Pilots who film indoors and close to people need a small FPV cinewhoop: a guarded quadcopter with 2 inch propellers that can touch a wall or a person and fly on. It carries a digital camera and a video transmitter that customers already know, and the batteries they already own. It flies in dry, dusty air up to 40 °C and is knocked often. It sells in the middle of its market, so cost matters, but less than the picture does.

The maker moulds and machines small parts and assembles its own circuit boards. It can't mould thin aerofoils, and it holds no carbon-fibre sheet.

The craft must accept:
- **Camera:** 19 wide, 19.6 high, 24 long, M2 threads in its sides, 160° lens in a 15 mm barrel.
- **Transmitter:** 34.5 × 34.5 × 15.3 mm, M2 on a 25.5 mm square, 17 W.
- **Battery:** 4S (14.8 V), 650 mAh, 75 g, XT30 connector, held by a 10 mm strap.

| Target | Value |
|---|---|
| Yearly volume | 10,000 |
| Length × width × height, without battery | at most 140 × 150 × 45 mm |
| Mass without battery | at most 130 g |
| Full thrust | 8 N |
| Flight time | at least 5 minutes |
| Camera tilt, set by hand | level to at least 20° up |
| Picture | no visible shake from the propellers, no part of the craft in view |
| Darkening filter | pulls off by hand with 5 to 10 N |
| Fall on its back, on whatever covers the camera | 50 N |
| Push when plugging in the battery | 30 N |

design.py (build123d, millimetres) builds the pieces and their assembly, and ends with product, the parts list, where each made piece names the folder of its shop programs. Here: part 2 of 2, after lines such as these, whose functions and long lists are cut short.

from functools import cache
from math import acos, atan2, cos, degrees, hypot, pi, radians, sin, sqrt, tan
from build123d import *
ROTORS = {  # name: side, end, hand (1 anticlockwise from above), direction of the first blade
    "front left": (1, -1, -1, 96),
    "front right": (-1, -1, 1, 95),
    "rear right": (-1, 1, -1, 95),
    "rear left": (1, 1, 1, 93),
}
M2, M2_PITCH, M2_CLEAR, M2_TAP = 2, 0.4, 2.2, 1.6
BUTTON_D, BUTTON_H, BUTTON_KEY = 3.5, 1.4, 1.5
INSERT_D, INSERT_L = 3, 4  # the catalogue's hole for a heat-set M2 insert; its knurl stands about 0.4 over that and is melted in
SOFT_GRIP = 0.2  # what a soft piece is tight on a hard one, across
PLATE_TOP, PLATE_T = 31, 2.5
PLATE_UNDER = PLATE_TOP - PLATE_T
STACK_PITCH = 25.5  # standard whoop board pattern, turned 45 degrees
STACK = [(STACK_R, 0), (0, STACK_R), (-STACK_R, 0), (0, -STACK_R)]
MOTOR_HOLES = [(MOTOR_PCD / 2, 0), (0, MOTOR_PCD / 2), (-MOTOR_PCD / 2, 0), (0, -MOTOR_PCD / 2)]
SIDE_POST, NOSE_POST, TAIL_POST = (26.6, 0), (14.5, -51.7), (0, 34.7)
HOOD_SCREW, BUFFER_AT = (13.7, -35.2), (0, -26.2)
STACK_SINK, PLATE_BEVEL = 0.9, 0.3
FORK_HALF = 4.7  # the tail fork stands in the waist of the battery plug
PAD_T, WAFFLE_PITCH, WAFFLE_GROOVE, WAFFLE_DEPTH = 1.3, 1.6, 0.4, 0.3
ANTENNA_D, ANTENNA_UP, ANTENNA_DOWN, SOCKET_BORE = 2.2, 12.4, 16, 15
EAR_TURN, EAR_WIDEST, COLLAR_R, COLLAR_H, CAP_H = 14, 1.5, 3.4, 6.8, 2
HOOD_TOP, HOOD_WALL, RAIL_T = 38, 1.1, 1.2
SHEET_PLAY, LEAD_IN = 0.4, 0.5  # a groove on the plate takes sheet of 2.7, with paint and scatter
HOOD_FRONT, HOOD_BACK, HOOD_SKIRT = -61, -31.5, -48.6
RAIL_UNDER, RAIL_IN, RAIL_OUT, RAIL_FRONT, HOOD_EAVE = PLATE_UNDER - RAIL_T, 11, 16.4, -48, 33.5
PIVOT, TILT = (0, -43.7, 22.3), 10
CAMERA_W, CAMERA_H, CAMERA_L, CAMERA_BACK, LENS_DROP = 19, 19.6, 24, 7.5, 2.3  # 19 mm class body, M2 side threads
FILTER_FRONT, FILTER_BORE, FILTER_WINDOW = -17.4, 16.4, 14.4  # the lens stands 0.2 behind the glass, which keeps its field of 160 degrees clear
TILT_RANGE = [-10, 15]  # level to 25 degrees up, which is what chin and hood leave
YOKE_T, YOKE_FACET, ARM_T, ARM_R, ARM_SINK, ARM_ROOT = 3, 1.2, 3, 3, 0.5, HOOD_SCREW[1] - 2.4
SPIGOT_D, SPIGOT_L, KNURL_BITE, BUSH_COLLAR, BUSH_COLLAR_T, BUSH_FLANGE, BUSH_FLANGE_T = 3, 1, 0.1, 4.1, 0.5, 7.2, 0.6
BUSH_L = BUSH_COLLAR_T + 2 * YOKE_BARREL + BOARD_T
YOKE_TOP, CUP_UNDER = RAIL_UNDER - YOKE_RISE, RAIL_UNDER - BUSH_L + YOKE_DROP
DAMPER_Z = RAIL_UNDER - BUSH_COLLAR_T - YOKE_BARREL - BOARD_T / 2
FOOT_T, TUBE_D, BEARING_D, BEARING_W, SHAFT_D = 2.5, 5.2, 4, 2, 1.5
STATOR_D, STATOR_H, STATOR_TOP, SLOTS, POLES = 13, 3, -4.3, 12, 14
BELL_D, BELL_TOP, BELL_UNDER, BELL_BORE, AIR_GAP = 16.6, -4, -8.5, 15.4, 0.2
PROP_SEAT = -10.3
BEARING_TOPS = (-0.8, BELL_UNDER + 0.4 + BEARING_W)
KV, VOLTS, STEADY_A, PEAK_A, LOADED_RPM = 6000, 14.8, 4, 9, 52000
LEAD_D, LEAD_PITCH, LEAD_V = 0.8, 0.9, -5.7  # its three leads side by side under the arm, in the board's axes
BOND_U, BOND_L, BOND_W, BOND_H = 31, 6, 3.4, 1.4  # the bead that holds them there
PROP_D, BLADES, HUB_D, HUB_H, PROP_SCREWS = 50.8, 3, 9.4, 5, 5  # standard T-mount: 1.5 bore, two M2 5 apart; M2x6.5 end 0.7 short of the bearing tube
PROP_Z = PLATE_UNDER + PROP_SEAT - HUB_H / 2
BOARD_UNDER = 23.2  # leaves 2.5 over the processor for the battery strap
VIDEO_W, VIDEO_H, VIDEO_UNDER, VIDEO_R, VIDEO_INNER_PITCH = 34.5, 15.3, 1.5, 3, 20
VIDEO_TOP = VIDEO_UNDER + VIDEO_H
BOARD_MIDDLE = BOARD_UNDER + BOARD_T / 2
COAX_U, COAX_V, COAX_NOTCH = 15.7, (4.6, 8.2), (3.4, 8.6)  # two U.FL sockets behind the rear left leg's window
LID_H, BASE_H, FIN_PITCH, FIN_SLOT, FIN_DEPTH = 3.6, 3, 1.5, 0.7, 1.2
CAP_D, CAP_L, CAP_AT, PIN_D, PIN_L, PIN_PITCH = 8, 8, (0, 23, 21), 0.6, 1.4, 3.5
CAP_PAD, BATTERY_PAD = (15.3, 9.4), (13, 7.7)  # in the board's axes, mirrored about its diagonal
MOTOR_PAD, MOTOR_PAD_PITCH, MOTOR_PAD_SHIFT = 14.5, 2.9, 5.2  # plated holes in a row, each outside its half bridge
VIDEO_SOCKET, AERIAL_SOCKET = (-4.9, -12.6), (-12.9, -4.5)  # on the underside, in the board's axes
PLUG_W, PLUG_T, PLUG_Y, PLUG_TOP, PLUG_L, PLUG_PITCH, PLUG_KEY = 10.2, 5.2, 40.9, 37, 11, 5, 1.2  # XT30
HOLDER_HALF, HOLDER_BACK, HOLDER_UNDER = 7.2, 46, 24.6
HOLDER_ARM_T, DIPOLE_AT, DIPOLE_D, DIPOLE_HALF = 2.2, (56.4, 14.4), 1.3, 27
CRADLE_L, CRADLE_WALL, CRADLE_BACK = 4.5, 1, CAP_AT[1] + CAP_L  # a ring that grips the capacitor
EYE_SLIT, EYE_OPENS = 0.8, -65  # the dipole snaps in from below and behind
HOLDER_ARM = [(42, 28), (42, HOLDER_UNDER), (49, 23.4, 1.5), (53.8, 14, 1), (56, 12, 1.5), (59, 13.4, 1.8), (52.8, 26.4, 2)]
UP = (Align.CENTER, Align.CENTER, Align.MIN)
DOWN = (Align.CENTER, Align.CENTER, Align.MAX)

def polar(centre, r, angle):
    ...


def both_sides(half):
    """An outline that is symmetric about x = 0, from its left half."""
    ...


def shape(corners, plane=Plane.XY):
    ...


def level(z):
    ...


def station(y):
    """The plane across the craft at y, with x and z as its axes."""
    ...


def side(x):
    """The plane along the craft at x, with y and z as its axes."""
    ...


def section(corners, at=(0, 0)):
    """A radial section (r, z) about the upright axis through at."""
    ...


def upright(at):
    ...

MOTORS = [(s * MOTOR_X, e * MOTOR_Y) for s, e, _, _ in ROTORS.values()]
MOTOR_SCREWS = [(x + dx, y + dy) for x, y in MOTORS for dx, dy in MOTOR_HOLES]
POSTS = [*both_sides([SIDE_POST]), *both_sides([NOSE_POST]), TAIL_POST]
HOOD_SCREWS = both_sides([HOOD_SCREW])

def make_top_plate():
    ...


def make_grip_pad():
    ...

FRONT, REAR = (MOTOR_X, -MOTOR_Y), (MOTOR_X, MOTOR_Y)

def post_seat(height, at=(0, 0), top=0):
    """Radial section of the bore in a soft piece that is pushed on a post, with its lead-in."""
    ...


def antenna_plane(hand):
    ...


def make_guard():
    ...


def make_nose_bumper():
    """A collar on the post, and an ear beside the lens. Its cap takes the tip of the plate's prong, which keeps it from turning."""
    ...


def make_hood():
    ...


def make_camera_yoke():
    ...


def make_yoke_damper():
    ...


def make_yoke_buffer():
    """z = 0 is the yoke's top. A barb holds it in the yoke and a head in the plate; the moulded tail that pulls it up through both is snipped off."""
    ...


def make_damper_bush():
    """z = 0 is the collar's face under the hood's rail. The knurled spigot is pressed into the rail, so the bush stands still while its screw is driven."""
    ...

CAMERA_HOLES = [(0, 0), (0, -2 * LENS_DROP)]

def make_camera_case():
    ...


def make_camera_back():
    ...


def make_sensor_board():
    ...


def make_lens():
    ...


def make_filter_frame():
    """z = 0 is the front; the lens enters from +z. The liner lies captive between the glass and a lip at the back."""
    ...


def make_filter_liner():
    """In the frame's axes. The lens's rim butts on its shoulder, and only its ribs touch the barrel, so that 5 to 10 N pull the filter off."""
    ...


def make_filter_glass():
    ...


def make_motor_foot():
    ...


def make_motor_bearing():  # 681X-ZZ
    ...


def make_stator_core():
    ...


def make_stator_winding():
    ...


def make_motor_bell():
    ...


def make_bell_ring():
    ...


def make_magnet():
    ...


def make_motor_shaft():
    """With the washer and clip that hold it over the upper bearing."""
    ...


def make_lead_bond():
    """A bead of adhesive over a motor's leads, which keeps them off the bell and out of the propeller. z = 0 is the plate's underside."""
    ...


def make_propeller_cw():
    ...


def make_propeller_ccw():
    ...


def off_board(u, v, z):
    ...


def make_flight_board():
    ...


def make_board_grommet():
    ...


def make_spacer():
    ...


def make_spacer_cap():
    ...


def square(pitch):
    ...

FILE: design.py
def fin_slots(z):
    """Nested chevrons from two sides, and a ladder between them."""
    w, slots = FIN_SLOT, []
    for end in (1, -1):
        for k in range(8):
            y, knee, edge = 5 + k * FIN_PITCH, 5.6 - 0.62 * k, 9.8
            run = min(edge - knee, VIDEO_W / 2 - 0.6 - y)
            half = [(knee, y), (knee + run, y + run), (knee + run - w * 1.4, y + run), (knee - 0.41 * w, y + w)] if run > w + 0.1 else []
            if half:
                slots.append([(x, end * v) for x, v in both_sides(half)])
    for k in range(-9, 10):
        x, reach = k * FIN_PITCH, 4 + min(max(abs(k) * FIN_PITCH - 6.4, 0), 3.6)
        slots.append([(x - w / 2, -reach), (x + w / 2, -reach), (x + w / 2, reach), (x - w / 2, reach)])
    return [shape(slot, level(z)) for slot in slots]


def make_video_cover(height, way):
    """z = 0 is the joint face; the fins point the given way."""
    with BuildPart() as cover:
        with BuildSketch():
            RectangleRounded(VIDEO_W, VIDEO_W, VIDEO_R)
        extrude(amount=way * height)
        extrude(fin_slots(way * height), FIN_DEPTH, dir=(0, 0, -way), mode=Mode.SUBTRACT)
        with Locations(*square(STACK_PITCH), *square(VIDEO_INNER_PITCH)):
            Hole(M2 / 2)
        if way > 0:  # the antennas' plugs are pressed straight down through a notch in the lid
            with Locations((VIDEO_W / 2, sum(COAX_V) / 2, 0)):
                Box(2 * COAX_NOTCH[0], COAX_NOTCH[1], height, align=UP, mode=Mode.SUBTRACT)
    return cover.part


VIDEO_MIDDLE = VIDEO_H - LID_H - BASE_H


def make_video_frame():
    """Side walls and the middle plate between the two boards; z = 0 is its underside."""
    with BuildPart() as frame:
        with BuildSketch():
            RectangleRounded(VIDEO_W, VIDEO_W, VIDEO_R)
        extrude(amount=VIDEO_MIDDLE)
        for z, way in ((0, 1), (VIDEO_MIDDLE, -1)):
            with BuildSketch(level(z)):
                RectangleRounded(VIDEO_W - 2, VIDEO_W - 2, VIDEO_R - 1)
            extrude(amount=way * 3.6, mode=Mode.SUBTRACT)
        with Locations(*square(STACK_PITCH)):
            Cylinder(2, VIDEO_MIDDLE, align=UP)
            Hole(M2_CLEAR / 2)
        with Locations((0, 14.5, 0)):  # way for the flex cable between the boards
            Box(14, 1.6, VIDEO_MIDDLE, align=UP, mode=Mode.SUBTRACT)
        for x, y, z, w, h in VIDEO_PORTS:
            with Locations((x, y, z)):
                Box(*((w, 2.4) if abs(y) > abs(x) else (2.4, w)), h, mode=Mode.SUBTRACT)
    return frame.part


VIDEO_PORTS = [  # x, y, z, width, height
    (VIDEO_W / 2, sum(COAX_V) / 2, VIDEO_MIDDLE, COAX_NOTCH[1], 5.2),  # two antenna sockets
    (-VIDEO_W / 2, -4, 2, 12, 2.4),  # camera cable
    (7.5, VIDEO_W / 2, 6.9, 6.4, 2.8),  # four-way supply socket, 1.0 pitch
    (-5, VIDEO_W / 2, 1.8, 11.5, 1.6),  # microSD slot
    (7.5, -VIDEO_W / 2, 1.9, 2.8, 1.6),  # link button
    (7.5, -VIDEO_W / 2, 6.5, 1, 1),  # status lamp
]
VIDEO_CHIPS = [(0, 2, 13, 13, 2.6), (11, 0, 7, 11, 2.6), (-15.2, 4, 4, 11, 1.6), (-5, -11.2, 11, 12, 1.5), (7.5, 15.7, 2.4, 3, 1.3)]  # processor, memory, camera socket, card holder, button
RADIO_CHIPS = [(-2, 0, 9, 9, 2.6), (9, 5, 5, 5, 2.6), (9, -5, 5, 5, 2.6), (7.5, 15.2, 6, 4, 2.1), (7.5, -16.2, 0.8, 1.8, 0.8)]  # radio, amplifiers, supply socket, lamp
UFL_BASE, UFL_D, UFL_H, UFL_MATED = 0.35, 2, 1.25, 2.4  # standard U.FL


def make_video_board(chips, sockets=()):
    """z = 0 lies on the middle plate; the chips reach the cover and the sockets stand in the ports."""
    with BuildPart() as board:
        with BuildSketch():
            RectangleRounded(VIDEO_W - 2.4, VIDEO_W - 2.4, VIDEO_R - 1)
            with Locations(*square(STACK_PITCH)):
                Circle(2.05, mode=Mode.SUBTRACT)
        extrude(amount=1)
        for x, y, *size in chips:
            with Locations((x, y, 1)):
                Box(*size, align=UP)
        for v in sockets:
            with Locations((COAX_U, v, 1)):
                Box(2.6, 2.6, UFL_BASE, align=UP)
                Cylinder(UFL_D / 2, UFL_H, align=UP)
    return board.part


def make_antenna_plug():
    """U.FL; z = 0 is the board, and the lead leaves along +x."""
    with BuildPart() as plug:
        with Locations((0, 0, UFL_BASE)):
            Cylinder(1.3, UFL_MATED - UFL_BASE, align=UP)
            Cylinder(UFL_D / 2 - 0.01, UFL_H - UFL_BASE, align=UP, mode=Mode.SUBTRACT)
        with Locations((0, 0, UFL_MATED - 0.6)):
            Cylinder(0.55, 2.6, rotation=(0, 90, 0), align=UP)
    return plug.part


def make_capacitor():
    """Lying along y, with its pins cut short."""
    with BuildPart() as capacitor:
        Cylinder(CAP_D / 2, CAP_L, rotation=(-90, 0, 0), align=UP)
        with GridLocations(PIN_PITCH, 0, 2, 1):
            Cylinder(PIN_D / 2, PIN_L, rotation=(90, 0, 0), align=UP)
    return capacitor.part


# Tail

def plug_outline(inset):
    """The two cut corners key the plug. On an XT30 that end is minus, and the square end plus."""
    w, t, key = PLUG_W / 2 - inset, PLUG_T / 2 - inset, PLUG_KEY - 0.6 * inset
    return [(w, -t, 0.3), (w, t, 0.3), (key - w, t), (-w, t - key), (-w, key - t), (key - w, -t)]


def make_plug_body():
    """XT30 male; z = 0 is its mouth."""
    with BuildPart() as body:
        extrude(shape(plug_outline(0)), PLUG_L, dir=(0, 0, -1))
        extrude(shape(plug_outline(0.5)), 5.4, dir=(0, 0, -1), mode=Mode.SUBTRACT)
        with Locations([(hand * (FORK_HALF + 0.9), 0, PLATE_TOP - PLATE_T / 2 - PLUG_TOP) for hand in (1, -1)]):
            Box(2, PLUG_T, PLATE_T + SHEET_PLAY, mode=Mode.SUBTRACT)  # gripping waist
        with GridLocations(PLUG_PITCH, 0, 2, 1):
            Hole(1)
    return body.part


def make_plug_pin():
    with BuildPart() as pin:
        revolve(section([(0, -0.6), (1, -0.6, 0.8), (1, -PLUG_L), (1.3, -PLUG_L), (1.3, -PLUG_L - 3), (0.9, -PLUG_L - 3), (0.9, -PLUG_L - 0.6), (0, -PLUG_L - 0.6)]), Axis.Z)
    return pin.part


CAP_AXIS = Axis(CAP_AT, (0, 1, 0))


def cradle_section(corners):
    return shape(corners, level(CAP_AT[2]))


def make_plug_holder():
    front = PLUG_Y - PLUG_T / 2 - 0.9
    with BuildPart() as holder:
        block = [(HOLDER_HALF, front), (HOLDER_HALF, HOLDER_BACK)]
        extrude(shape(both_sides(block), level(PLATE_UNDER)), PLATE_UNDER - HOLDER_UNDER, dir=(0, 0, -1), taper=1)
        # The collar on the tail post
        collar = [(COLLAR_R, TAIL_POST[1] - COLLAR_R, COLLAR_R - 0.4), (COLLAR_R + 0.6, front + 0.5)]
        extrude(shape(both_sides(collar), level(PLATE_UNDER)), PLATE_UNDER - HOLDER_UNDER, dir=(0, 0, -1), taper=1)
        # The capacitor's ring hangs on a neck in front of the collar
        r, mouth = (CAP_D - SOFT_GRIP) / 2, CRADLE_BACK - CRADLE_L
        neck = [(1.8, HOLDER_UNDER), (1.8, HOLDER_UNDER + 2.6, 0.6)]
        extrude(shape(both_sides(neck), station(CRADLE_BACK + 1.2)), CRADLE_L - 0.4, dir=(0, -1, 0), taper=1)
        revolve(cradle_section([(0, mouth), (r + CRADLE_WALL, mouth), (r + CRADLE_WALL + 0.1, CRADLE_BACK), (0, CRADLE_BACK)]), CAP_AXIS)
        revolve(cradle_section([(0, mouth), (r + 0.35, mouth), (r, mouth + 0.6), (r - 0.04, CRADLE_BACK), (0, CRADLE_BACK)]), CAP_AXIS, mode=Mode.SUBTRACT)
        for hand in (1, -1):
            extrude(shape(HOLDER_ARM, side(hand * (HOLDER_HALF - 0.2))), HOLDER_ARM_T, dir=(hand, 0, 0))
        with Locations((0, PLUG_Y, PLUG_TOP - PLUG_L)):
            Box(PLUG_W - SOFT_GRIP, PLUG_T - SOFT_GRIP, PLUG_L, align=UP, mode=Mode.SUBTRACT)  # XT30 seat
            Box(PLUG_W - 1.8, PLUG_T - 1.8, PLUG_L, mode=Mode.SUBTRACT)
        revolve(post_seat(PLATE_UNDER - HOLDER_UNDER, TAIL_POST, PLATE_UNDER), upright(TAIL_POST), mode=Mode.SUBTRACT)
        with BuildSketch(side(0)):
            with Locations(Location(DIPOLE_AT, EYE_OPENS)):
                Circle((DIPOLE_D - SOFT_GRIP) / 2)
                Polygon((0, -EYE_SLIT / 2), (0.8, -EYE_SLIT / 2), (3, -1.2), (3, 1.2), (0.8, EYE_SLIT / 2), (0, EYE_SLIT / 2), align=None)
        extrude(amount=DIPOLE_HALF, both=True, mode=Mode.SUBTRACT)
    return holder.part


def make_video_antenna():
    """z = 0 is the mouth of its socket."""
    r = ANTENNA_D / 2
    with BuildPart() as antenna:
        revolve(section([(0, -ANTENNA_DOWN), (r, -ANTENNA_DOWN), (r, ANTENNA_UP, 0.2), (0, ANTENNA_UP)]), Axis.Z)
    return antenna.part


def make_dipole():
    with BuildPart() as dipole:
        Cylinder(DIPOLE_D / 2, 2 * DIPOLE_HALF, rotation=(0, 90, 0))
        Cylinder(1.2, 12, rotation=(0, 90, 0))
        Cylinder(1.7, 3, rotation=(0, 90, 0))
    return dipole.part


# Fasteners

def make_button_screw(length):
    r = BUTTON_D / 2
    with BuildPart() as screw:
        revolve(section([(0, -length), (M2 / 2 - 0.2, -length), (M2 / 2, 0.2 - length), (M2 / 2, 0), (r, 0), (r, BUTTON_H, 0.8), (0, BUTTON_H)]), Axis.Z)
        with BuildSketch(level(BUTTON_H)):
            RegularPolygon(BUTTON_KEY / 2, 6, major_radius=False)
        extrude(amount=-1, mode=Mode.SUBTRACT)
    return screw.part


def make_insert():
    with BuildPart() as insert:
        Cylinder(INSERT_D / 2, INSERT_L, align=DOWN)
        Hole(M2 / 2)
    return insert.part


if __name__ == "__main__":
    MOTOR_SCREW, SHORT_SCREW, PROP_SCREW, STACK_SCREW = 5, 6, 6.5, 18
    screw_5, screw_6, prop_screw, screw_18 = (make_button_screw(length) for length in (MOTOR_SCREW, SHORT_SCREW, PROP_SCREW, STACK_SCREW))
    insert, spacer, spacer_cap, grommet = make_insert(), make_spacer(), make_spacer_cap(), make_board_grommet()
    foot, core, winding, bearing = make_motor_foot(), make_stator_core(), make_stator_winding(), make_motor_bearing()
    bell, ring, magnet, shaft = make_motor_bell(), make_bell_ring(), make_magnet(), make_motor_shaft()
    damper, bush, pin, antenna = make_yoke_damper(), make_damper_bush(), make_plug_pin(), make_video_antenna()
    bumper, antenna_plug, bond = make_nose_bumper(), make_antenna_plug(), make_lead_bond()

    stators = [Location((*at, PLATE_UNDER)) for at in MOTORS]
    rotors = [place * Rot(0, 0, row[3]) for place, row in zip(stators, ROTORS.values())]
    hubs = [place * Pos(0, 0, PROP_Z - PLATE_UNDER) for place in rotors]
    camera = Location(PIVOT, (-TILT, 0, 0))
    filter_place = camera * Location((0, FILTER_FRONT, -LENS_DROP), (-90, 0, 0))
    video = Location((0, 0, VIDEO_UNDER + BASE_H), (0, 0, 45))
    antenna_plugs = [video * Location((COAX_U, v, VIDEO_MIDDLE - 2.6), (0, 0, 45)) for v in COAX_V]
    bond_x, bond_y, _ = off_board(BOND_U, LEAD_V, 0)

    assembly = Compound(children=[
        Location((0, 0, 0)) * make_guard(),  # Guard-1
        *[Location((*at, PLATE_UNDER)) * insert for at in POSTS],  # Insert
        *[Location((hand * NOSE_POST[0], NOSE_POST[1], PLATE_UNDER), (0, 0, -hand * EAR_TURN)) * bumper for hand in (1, -1)],  # Nose bumper
        Location((0, 0, PLATE_UNDER)) * make_top_plate(),  # Top plate-1
        Location((0, 0, PLATE_TOP)) * make_grip_pad(),  # Grip pad-1
        *[Location((*at, PLATE_TOP)) * screw_6 for at in POSTS],  # Post screw
        *[place * foot for place in stators],  # Motor foot
        *[place * core for place in stators],  # Stator core
        *[place * winding for place in stators],  # Stator winding
        *[place * Pos(0, 0, z) * bearing for place in stators for z in BEARING_TOPS],  # Motor bearing
        *[place * bell for place in rotors],  # Motor bell
        *[place * ring for place in rotors],  # Bell ring
        *[place * Rot(0, 0, 360 * k / POLES) * magnet for place in rotors for k in range(POLES)],  # Magnet
        *[place * shaft for place in rotors],  # Motor shaft
        *[Location((*at, PLATE_TOP)) * screw_5 for at in MOTOR_SCREWS],  # Motor screw
        *[Location((s * bond_x, e * bond_y, PLATE_UNDER), (0, 0, 45 * s * e)) * bond for s, e, _, _ in ROTORS.values()],  # Lead bond
        *[place * make_propeller_cw() for place in hubs[0::2]],  # Propeller CW
        *[place * make_propeller_ccw() for place in hubs[1::2]],  # Propeller CCW
        *[place * Location((hand * PROP_SCREWS / 2, 0, -HUB_H / 2), (180, 0, 0)) * prop_screw for place in hubs for hand in (1, -1)],  # Propeller screw
        Location((0, 0, 0)) * make_hood(),  # Hood-1
        *[Location((*at, PLATE_TOP)) * screw_6 for at in HOOD_SCREWS],  # Hood screw
        Location((0, 0, 0)) * make_camera_yoke(),  # Camera yoke-1
        *[Location((*at, DAMPER_Z)) * damper for at in HOOD_SCREWS],  # Yoke damper
        *[Location((*at, RAIL_UNDER)) * bush for at in HOOD_SCREWS],  # Damper bush
        Location((*BUFFER_AT, YOKE_TOP)) * make_yoke_buffer(),  # Yoke buffer-1
        camera * make_camera_case(),  # Camera case-1
        camera * make_camera_back(),  # Camera back-1
        camera * make_sensor_board(),  # Sensor board-1
        camera * make_lens(),  # Lens-1
        filter_place * make_filter_frame(),  # Filter frame-1
        filter_place * make_filter_glass(),  # Filter glass-1
        filter_place * make_filter_liner(),  # Filter liner-1
        *[camera * Location((hand * (CAMERA_W / 2 + ARM_T - ARM_SINK), 0, 0), (0, hand * 90, 0)) * screw_5 for hand in (1, -1)],  # Camera screw
        Location((0, 0, BOARD_UNDER), (0, 0, 45)) * make_flight_board(),  # Flight board-1
        *[Location((*at, BOARD_MIDDLE)) * grommet for at in STACK],  # Board grommet
        *[Location((*at, BOARD_MIDDLE)) * spacer for at in STACK],  # Spacer
        *[Location((*at, BOARD_MIDDLE), (180, 0, 0)) * spacer_cap for at in STACK],  # Spacer cap
        *[Location((*at, PLATE_TOP - STACK_SINK)) * screw_18 for at in STACK],  # Stack screw
        Location(CAP_AT) * make_capacitor(),  # Capacitor-1
        video * make_video_cover(BASE_H, -1),  # Transmitter base-1
        video * make_video_frame(),  # Transmitter frame-1
        video * Pos(0, 0, VIDEO_MIDDLE) * make_video_cover(LID_H, 1),  # Transmitter lid-1
        video * Location((0, 0, 3.6), (180, 0, 0)) * make_video_board(VIDEO_CHIPS),  # Video board-1
        video * Pos(0, 0, VIDEO_MIDDLE - 3.6) * make_video_board(RADIO_CHIPS, COAX_V),  # Radio board-1
        *[place * antenna_plug for place in antenna_plugs],  # Antenna plug
        Location((0, 0, 0)) * make_plug_holder(),  # Plug holder-1
        Location((0, PLUG_Y, PLUG_TOP), (0, 0, 180)) * make_plug_body(),  # Battery plug-1
        *[Location((hand * PLUG_PITCH / 2, PLUG_Y, PLUG_TOP)) * pin for hand in (1, -1)],  # Plug pin
        *[Location(antenna_plane(hand)) * antenna for hand in (1, -1)],  # Video antenna
        Location((0, *DIPOLE_AT)) * make_dipole(),  # Receiver antenna-1
    ])

    def thread(start, end, male=False):
        return {"male": male, "d": M2, "pitch": M2_PITCH, "from": list(start), "to": list(end)}

    def button(length):
        return {"bought": f"button head socket screw M2x{length}, steel 10.9, with nylon locking patch", "material": "steel", "finish": "blackened steel", "threads": [thread((0, 0, 0), (0, 0, -length), True)]}

    def part_of(unit, material, finish, grams, **more):
        return {"bought": unit, "material": material, "finish": finish, "grams": grams, **more}

    MOTOR = "brushless outrunner motor 1303, 6000 KV, 4S, 9 A, shaft 1.5"
    CAMERA = "FPV camera 19 mm, 1/1.8 inch sensor, f/2.1"
    VIDEO = "digital video transmitter 5.8 GHz, 7.4 to 25.2 V, 17 W"
    PROPELLER = "three-blade propeller 2 x 2 inch, T-mount, hub 5 high, balanced"
    PLUG = "XT30 male battery plug, 15 A steady, 30 A for a minute"

    def copies(name, *numbers):
        return [f"{name}-{n}" for n in numbers]

    def run(name, first, count):
        return copies(name, *range(first, first + count))

    def stator_parts(n):
        return [f"Motor foot-{n}", f"Stator core-{n}", f"Stator winding-{n}", *run("Motor bearing", 2 * n - 1, 2)]

    def rotor_parts(n):
        return [f"Motor bell-{n}", f"Bell ring-{n}", f"Motor shaft-{n}", *run("Magnet", POLES * (n - 1) + 1, POLES)]

    def lead(d, finish, *points):
        """A cable through points on the frame, or (body, point)."""
        stops = [p if isinstance(p[0], str) else ("frame", p) for p in points]
        places = [Vector(p) for _, p in stops]
        ways = [(b - a).normalized() for a, b in zip([places[0], *places], [*places[1:], places[-1]])]
        for end, inner in ((0, 1), (-1, -2)):  # the first and last stretch are even bows
            ways[end] = ways[end] * (2 * ways[end].dot(ways[inner])) - ways[inner]
        return {"d": d, "finish": finish, "through": [[body, list(p), list(way)] for (body, _), p, way in zip(stops, places, ways)]}

    def motor_lead(side_, end, k):
        """From the winding, through its bond under the arm, round the board's edge in a slack loop and up into its hole."""
        v, arm_v, r = k * MOTOR_PAD_PITCH - MOTOR_PAD_SHIFT, LEAD_V + k * LEAD_PITCH, 2.7
        coil = (*polar(REAR, 5.2, 225 - 24 * k), PLATE_UNDER + STATOR_TOP + 0.8)
        arm = [off_board(u, arm_v, height) for u, height in ((38.4, 26.2), (34.5, 27.9), (28, 28))]
        fall = [off_board(u, v + share * (arm_v - v), height) for u, share, height in ((23.6, 0.55, 27.6), (20.9, 0.15, 25.8))]
        loop = [off_board(u, v, z) for u, z in (polar((MOTOR_PAD + r, BOARD_UNDER - 0.2), r, -a) for a in range(0, 181, 30))]
        return lead(LEAD_D, "black rubber", *((side_ * x, end * y, z) for x, y, z in (coil, *arm, *fall, *loop, off_board(MOTOR_PAD, v, BOARD_MIDDLE))))

    def battery_lead(hand, finish):
        """From the plug's solder cup, past post and capacitor, up into the board."""
        x, y, _ = off_board(*BATTERY_PAD, 0)
        low, bend = 18.4, 5.9
        down = [(PLUG_PITCH / 2 + 2.4 * (1 - cos(radians(a))), *polar((PLUG_Y - bend, low + bend), bend, -a)) for a in range(0, 91, 15)]
        up = [(x + 1.2 * (1 - cos(radians(a))), *polar((y + bend, BOARD_MIDDLE), bend, 180 + a)) for a in range(90, -1, -15)]
        points = [*down, (5.7, 30.6, low - 0.1), (5.6, 25, low - 0.4), *up]
        return lead(1.8, finish, *((hand * x, y, z) for x, y, z in points))

    def capacitor_lead(hand, finish):
        """A short limp lead from each pin, so that the capacitor does not hang on the board."""
        x, y, _ = off_board(*CAP_PAD, 0)
        pin = (PIN_PITCH / 2, CAP_AT[1] - PIN_L + 0.4, CAP_AT[2])
        points = [pin, (2.3, 20.4, CAP_AT[2] - 0.1), (3.5, 18.6, CAP_AT[2] + 0.5), (x - 0.1, y + 0.2, CAP_AT[2] + 1.7), (x, y, BOARD_MIDDLE)]
        return lead(0.7, finish, *((hand * x, y, z) for x, y, z in points))

    def antenna_lead(hand, plug):
        """Loops under the tail, lies in an S between the rear legs, and comes in behind the left one to its plug.
        The S is the slack that lets the rod be pushed up into its socket from below."""
        at = lambda along: tuple((antenna_plane(hand) * Pos(0, 0, -along)).position)
        out = lambda along: tuple((plug * Pos(along, 0, UFL_MATED - 0.6)).position)
        r, low, front, back = 2.9, 1.3, 29.8, 31.4
        bends = [*(polar((front, low + r), r, -a) for a in range(90, 271, 45)), *(polar((back, low + 3 * r), r, a) for a in range(-90, 91, 45))]
        x, drift, run_in = (5.6, 0, [(6.2, 28, 12.8), (7.2, 22, 12.4)]) if hand > 0 else (-5, 0.4, [(0.4, 28.2, 12.8), (4.2, 23.8, 12.4)])
        way = [(hand * 5.8, 34.2, 2), *((x + k * drift, *p) for k, p in enumerate(bends)), *run_in]
        return lead(0.8, "#6b4a35 plastic", at(ANTENNA_DOWN), at(ANTENNA_DOWN + 2), *way, out(3.4), out(2.4))

    def on_camera(y):
        return "camera", tuple((camera * Pos(0, y, -7.5)).position)

    PROPELLERS = ["Propeller CW-1", "Propeller CCW-1", "Propeller CW-2", "Propeller CCW-2"]
    CAMERA_PARTS = ["Camera case-1", "Camera back-1", "Sensor board-1", "Lens-1"]
    VIDEO_PARTS = ["Transmitter base-1", "Transmitter frame-1", "Transmitter lid-1", "Video board-1", "Radio board-1"]
    NM_PER_AMP = 60 / (2 * pi * KV)
    ABOVE, BELOW, AHEAD = [0, 0, 1], [0, 0, -1], [0, -1, 0]
    SIGHT = [0, -cos(radians(TILT)), sin(radians(TILT))]

    def spin(turns, diagonal=0):
        """Each rotor's angle after so many turns; diagonal speeds one pair up, which yaws the craft."""
        return {f"{name} rotor": 360 * (hand * turns + diagonal) for name, (_, _, hand, _) in ROTORS.items()}

    product = {
        "name": "FPV cinewhoop quadcopter, 2 inch",
        "yearly": 10000,
        "pieces": {
            "Guard": {"folder": "guard", "material": "PA6", "finish": "#2b2b2d plastic"},
            "Top plate": {"folder": "top_plate", "material": "phenolic laminate", "finish": "#323234 plastic"},
            "Grip pad": {"folder": "grip_pad", "material": "rubber EPDM", "finish": "#55555a rubber"},
            "Hood": {"folder": "hood", "material": "aluminium A380", "finish": "#5c5c5f paint"},
            "Nose bumper": {"folder": "nose_bumper", "material": "TPU", "finish": "#2b2b2d plastic"},
            "Camera yoke": {"folder": "camera_yoke", "material": "PA6", "finish": "#2b2b2d plastic"},
            "Yoke damper": {"folder": "yoke_damper", "material": "silicone", "finish": "black rubber"},
            "Yoke buffer": {"folder": "yoke_buffer", "material": "silicone", "finish": "black rubber"},
            "Damper bush": {"folder": "damper_bush", "material": "brass C360", "finish": "blackened brass", "threads": [thread((0, 0, SPIGOT_L), (0, 0, -BUSH_L - BUSH_FLANGE_T))]},
            "Filter frame": {"folder": "filter_frame", "material": "PC", "finish": "black plastic"},
            "Filter liner": {"folder": "filter_liner", "material": "silicone", "finish": "black rubber"},
            "Flight board": {"folder": "flight_board", "material": "FR4", "finish": "black plastic"},
            "Board grommet": {"folder": "board_grommet", "material": "silicone", "finish": "#4a4a4c rubber"},
            "Spacer": {"folder": "spacer", "material": "aluminium 7075-T6", "finish": "black anodised"},
            "Spacer cap": {"folder": "spacer_cap", "material": "aluminium 7075-T6", "finish": "black anodised"},
            "Plug holder": {"folder": "plug_holder", "material": "TPU", "finish": "#2b2b2d plastic"},
            "Motor foot": part_of(MOTOR, "aluminium", "black anodised", 0.7, threads=[thread((*at, 0), (*at, -FOOT_T)) for at in MOTOR_HOLES]),
            "Stator core": part_of(MOTOR, "electrical steel", "#26262a paint", 1.4),
            "Stator winding": part_of(MOTOR, "copper", "copper", 1.2),
            "Motor bearing": part_of(MOTOR, "bearing steel", "steel", 0.12),
            "Motor bell": part_of(MOTOR, "aluminium and steel", "black anodised", 1.5, threads=[thread((x, 0, PROP_SEAT), (x, 0, BELL_UNDER + 0.2)) for x in (PROP_SCREWS / 2, -PROP_SCREWS / 2)]),
            "Bell ring": part_of(MOTOR, "brass", "brass", 0.08),
            "Magnet": part_of(MOTOR, "neodymium", "#3a3a3e paint", 0.065),
            "Motor shaft": part_of(MOTOR, "stainless steel 420", "steel", 0.22),
            "Camera case": part_of(CAMERA, "aluminium", "black anodised", 3.6, threads=[thread((x * CAMERA_W / 2, y, z), (x * (CAMERA_W / 2 - 3), y, z)) for x in (1, -1) for y, z in CAMERA_HOLES]),
            "Camera back": part_of(CAMERA, "aluminium", "black anodised", 1.2),
            "Sensor board": part_of(CAMERA, "FR4", "green plastic", 1),
            "Lens": part_of(CAMERA, "aluminium and glass", "black anodised", 4.7),
            "Transmitter lid": part_of(VIDEO, "aluminium", "#4c4c50 paint", 8, threads=[thread((*at, LID_H), (*at, 0)) for at in square(STACK_PITCH)]),
            "Transmitter frame": part_of(VIDEO, "aluminium", "#9a9a9e paint", 6),
            "Transmitter base": part_of(VIDEO, "aluminium", "#4c4c50 paint", 6.5),
            "Video board": part_of(VIDEO, "FR4", "green plastic", 4),
            "Radio board": part_of(VIDEO, "FR4", "green plastic", 3.5),
            "Battery plug": part_of(PLUG, "PA6", "black plastic", 0.5),
            "Plug pin": part_of(PLUG, "brass", "gold", 0.3),
            "Propeller CW": {"bought": f"{PROPELLER}, clockwise", "material": "PC", "finish": "clear", "grams": 0.8},
            "Propeller CCW": {"bought": f"{PROPELLER}, anticlockwise", "material": "PC", "finish": "clear", "grams": 0.8},
            "Filter glass": {"bought": "ND8 filter glass 17.4 x 17.4 x 0.7, coated", "material": "glass", "finish": "#7f88ad paint", "grams": 0.5},  # dark glass with a blue coating
            "Capacitor": {"bought": "low-ESR polymer capacitor 220 uF 25 V, 8 x 8", "material": "aluminium", "finish": "black plastic", "grams": 0.8},
            "Video antenna": {"bought": "5.8 GHz dipole antenna in a TPE sleeve, with U.FL lead 45 long", "material": "TPE", "finish": "#2c2420 plastic", "grams": 0.6},  # the sleeve has a coaxial core
            "Antenna plug": {"bought": "U.FL plug, crimped on the video antenna's lead", "material": "brass", "finish": "gold", "grams": 0.03},
            "Receiver antenna": {"bought": "2.4 GHz T dipole antenna with U.FL lead", "material": "copper and plastic", "finish": "black plastic", "grams": 0.6},
            "Lead bond": {"bought": "bead of neutral-cure silicone adhesive, black", "material": "silicone", "finish": "black rubber", "grams": 0.02},
            "Insert": {"bought": "INSERT M2x4"},
            "Motor screw": button(MOTOR_SCREW),
            "Camera screw": button(MOTOR_SCREW),
            "Post screw": button(SHORT_SCREW),
            "Propeller screw": button(PROP_SCREW),
            "Hood screw": button(SHORT_SCREW),
            "Stack screw": button(STACK_SCREW),
        },

        "bodies": {
            "frame": ["Guard-1"],  # the yoke and the flight board float a few tenths on their rubber
            "camera": [*CAMERA_PARTS, "Filter frame-1", "Filter glass-1", "Filter liner-1", *copies("Camera screw", 1, 2)],
            **{name: [*rotor_parts(n), PROPELLERS[n - 1], *run("Propeller screw", 2 * n - 1, 2)] for n, name in enumerate(ROTORS, 1)},
        },
        "joins": [
            *([insert_, "Guard-1", "press"] for insert_ in run("Insert", 1, 5)),  # knurled, and melted in with a hot tip
            *([soft, "Guard-1", "press"] for soft in (*copies("Nose bumper", 1, 2), "Plug holder-1", *copies("Video antenna", 1, 2))),
            ["Grip pad-1", "Top plate-1", "glue"],
            *([bond_, "Top plate-1", "glue"] for bond_ in run("Lead bond", 1, 4)),  # on the sanded and degreased laminate
            ["Filter glass-1", "Filter frame-1", "glue"],
            ["Filter liner-1", "Filter frame-1", "press"],
            ["Filter liner-1", "Lens-1", "press"],
            *([bush_, "Hood-1", "press"] for bush_ in copies("Damper bush", 1, 2)),
            *([plug, "Radio board-1", "press"] for plug in copies("Antenna plug", 1, 2)),
            ["Capacitor-1", "Plug holder-1", "press"],
            ["Battery plug-1", "Plug holder-1", "press"],
            ["Receiver antenna-1", "Plug holder-1", "snap"],
        ],
        "joints": [
            *({"name": f"{name} rotor", "type": "hinge", "on": "frame", "moves": name, "at": [*at, PROP_Z], "axis": [0, 0, 1]} for name, at in zip(ROTORS, MOTORS)),
            {"name": "camera tilt", "type": "hinge", "on": "frame", "moves": "camera", "at": list(PIVOT), "axis": [-1, 0, 0], "range": TILT_RANGE, "holds_by": ["Camera screw-1", "Camera yoke-1"]},  # both screws clamp it
        ],
        "stops": [
            {"joint": "camera tilt", "at": TILT_RANGE[0], "between": ["Filter frame-1", "Guard-1"]},
            {"joint": "camera tilt", "at": TILT_RANGE[1], "between": ["Filter frame-1", "Hood-1"]},
        ],
        "drives": [
            {"joint": f"{name} rotor", "by": [f"Stator winding-{n}", f"Motor bell-{n}"], "rated": round(NM_PER_AMP * STEADY_A, 4), "peak": round(NM_PER_AMP * PEAK_A, 4), "speed": 6 * LOADED_RPM, "brake": False}
            for n, name in enumerate(ROTORS, 1)
        ],
        "balances": True,
        "tools": [{"on": "Grip pad-1", "at": [0, 0, PLATE_TOP + PAD_T], "payload_kg": 0.075}],  # the 4S 650 mAh battery
        "carries": [{"on": ["Grip pad-1"], "newtons": 3.5}],  # the battery in a climb at full throttle
        #   The red lead, on the craft's right, joins the pin at the plug's square end to the board's plus pad.
        #   5 V 1 A from the board's step-down converter or from USB, each through a diode; 3.3 V 0.5 A from its regulator, for processors, sensors and receiver.
        # Motors: each on its own bridge of the flight board, by three thin-walled 26 AWG leads; position is read from the back-EMF on the same leads.
        # The bridges' transistors bear 37 A, over the 25 A of a blocked motor, and lose 0.7 W each at the 9 A peak. The processor reads the shunt and limits the throttle.
        # Transmitter: battery voltage, 1.2 A on two contacts a pole, and a serial port, by a flat lead. Camera: fed by the transmitter through the coaxial bundle.
        # Gyro, barometer and receiver sit on the flight board. There is no fuse and no stop button: the radio disarms the motors, and the plug isolates the craft.
        # The USB socket and the boot button look up through the two openings of the figure eight.
        "cables": [
            *(pole(hand, finish) for pole in (battery_lead, capacitor_lead) for hand, finish in ((1, "black rubber"), (-1, "#7a1410 rubber"))),
            *(motor_lead(side_, end, k) for side_, end, _, _ in ROTORS.values() for k in (-1, 0, 1)),
            *map(antenna_lead, (1, -1), antenna_plugs),
            lead(0.2, "#b8741a plastic", off_board(0, 14.5, VIDEO_UNDER + BASE_H + 3.5), off_board(0, 14.5, VIDEO_TOP - LID_H - 3.5)),  # flex between the transmitter's boards
            # The receiver's coaxial lead, the transmitter's flat lead, and the camera's bundle with its slack
            lead(0.8, "black plastic", (0, DIPOLE_AT[0] - 1.6, DIPOLE_AT[1]), (-0.6, 51, 15.6), (-3.4, 45.6, 19.4), (-6.4, 40, 21.2), (-7.4, 31, 20.6), (-7.6, 21, 20), (-8.6, 8, 19.2), (-8, -4, 19.8), (-6.8, -9.2, 21), off_board(*AERIAL_SOCKET, BOARD_UNDER - 1.8)),
            lead(0.8, "black plastic", *(off_board(VIDEO_SOCKET[0], v, z) for v, z in ((-14.4, 21.9), (-16.4, 21.9), (-18.1, 21.2), (-18.8, 19.6), (-18.1, 18), (-16.4, 17.3), (-14.4, 17.3))), *(off_board(*p) for p in ((-4, -10.4, 17.3), (5.8, 10.6, 17.3), (6.8, 14.2, 17.3), (7.2, 17.2, 17.3), (7.4, 19.3, 16.5), (7.5, 20.2, 14.4), (7.5, 19.3, 12.3), (7.5, VIDEO_W / 2, 11.5)))),
            lead(1.2, "black plastic", on_camera(4.7), on_camera(CAMERA_BACK + 1), (2, -31, 11.6), (1.4, -27.6, 8), (-2.6, -24, 6.4), (-6.8, -20, 6.3), off_board(-VIDEO_W / 2, -4, 6.3)),
        ],
        "order": [  # the deck is built lying on its back, so that the flight board's underside is open to iron and fingers
            {"put": ["Guard-1"]},
            {"put": run("Insert", 1, 5), "from": ABOVE, "travel": 6},
            {"put": copies("Nose bumper", 1, 2), "from": ABOVE, "travel": 9},
            {"group": "camera mount", "steps": [
                {"put": ["Camera yoke-1"]},
                {"put": copies("Yoke damper", 1, 2), "from": ABOVE, "travel": 6},
                {"put": ["Yoke buffer-1"], "from": BELOW, "travel": 8},  # tail first
                {"put": copies("Damper bush", 1, 2), "from": BELOW, "travel": 10},  # each is pushed in with its damper already on it
                {"put": CAMERA_PARTS, "from": AHEAD, "travel": 20},
                {"put": ["Camera screw-1"], "from": [1, 0, 0], "travel": 12},
                {"put": ["Camera screw-2"], "from": [-1, 0, 0], "travel": 12},
                {"group": "filter", "steps": [
                    {"put": ["Filter frame-1"]},
                    {"put": ["Filter liner-1"], "from": SIGHT, "travel": 5},
                    {"put": ["Filter glass-1"], "from": SIGHT, "travel": 3},
                ]},
                {"put": ["@filter"], "from": SIGHT, "travel": 6},
            ]},
            {"group": "board", "steps": [
                {"put": ["Flight board-1"]},
                {"put": run("Board grommet", 1, 4), "from": ABOVE, "travel": 8},  # pinched and slid in through the slits
                {"put": run("Spacer", 1, 4), "from": BELOW, "travel": 10},
                {"put": run("Spacer cap", 1, 4), "from": ABOVE, "travel": 10},
            ]},
            {"group": "tail", "steps": [
                {"put": ["Plug holder-1"]},
                {"put": ["Battery plug-1", *copies("Plug pin", 1, 2)], "from": ABOVE, "travel": 8},
                {"put": ["Capacitor-1"], "from": AHEAD, "travel": 8},
            ]},
            {"group": "transmitter", "steps": [  # the video antennas hang on their leads from here on, and drop through the guard's bay with the deck
                {"put": VIDEO_PARTS},
                {"put": copies("Antenna plug", 1, 2), "from": ABOVE, "travel": 8},
            ]},
            {"group": "deck", "steps": [
                {"put": ["Top plate-1"]},
                {"put": ["Grip pad-1"], "from": ABOVE, "travel": 4},
                *({"put": [*stator_parts(n), *rotor_parts(n)], "from": BELOW, "travel": 5} for n in (1, 2, 3, 4)),
                {"put": run("Motor screw", 1, 16), "from": ABOVE, "travel": 8},
                {"put": run("Lead bond", 1, 4), "in_place": "poured"},  # over each motor's leads, drawn straight and laid flat on the arm
                {"put": ["Hood-1"], "from": AHEAD, "travel": 32},
                {"put": ["@camera mount"], "from": BELOW, "travel": 20},
                {"put": copies("Hood screw", 1, 2), "from": ABOVE, "travel": 10},
                {"put": ["@board"], "from": BELOW, "travel": 16},
                {"put": ["@tail"], "from": [0, 1, 0], "travel": 24},  # now the leads of motors, plug and capacitor are soldered, and the receiver's antenna is plugged in and hangs on its lead
                {"put": ["@transmitter"], "from": BELOW, "travel": 10},
                {"put": run("Stack screw", 1, 4), "from": ABOVE, "travel": 22},
            ]},
            {"put": ["@deck"], "from": ABOVE, "travel": 40},
            {"put": run("Post screw", 1, 5), "from": ABOVE, "travel": 10},
            *({"put": [f"Video antenna-{n}"], "from": list(-antenna_plane(hand).z_dir), "travel": 28} for n, hand in ((1, 1), (2, -1))),
            {"put": ["Receiver antenna-1"], "from": [0, *polar((0, 0), 1, EYE_OPENS)], "travel": 6},
            {"put": PROPELLERS, "from": BELOW, "travel": 22},
            {"put": run("Propeller screw", 1, 8), "from": BELOW, "travel": 18},
        ],
        "show": [
            {"move": {"camera tilt": TILT_RANGE[0]}, "seconds": 0.6},
            {"move": {"camera tilt": TILT_RANGE[1]}, "seconds": 0.9},
            {"move": spin(1), "seconds": 1.2, "steady": True},
            {"move": spin(6), "seconds": 1.8, "steady": True},
            {"move": spin(11, 2), "seconds": 1.5, "steady": True},
        ],
        "spec": {
            "size": [133, 123, 39], "grams": 115, "volts": VOLTS,  # without battery and strap
            "loads": [
                *({"on": f"Motor foot-{n}", "newtons": 2, "way": ABOVE} for n in (1, 2, 3, 4)),  # full thrust
                {"on": "Battery plug-1", "newtons": 30, "way": BELOW},  # plugging in
                {"on": "Hood-1", "newtons": 50, "way": BELOW, "at": [0, HOOD_SKIRT, HOOD_TOP]},  # a fall on its back
            ],
        },
    }
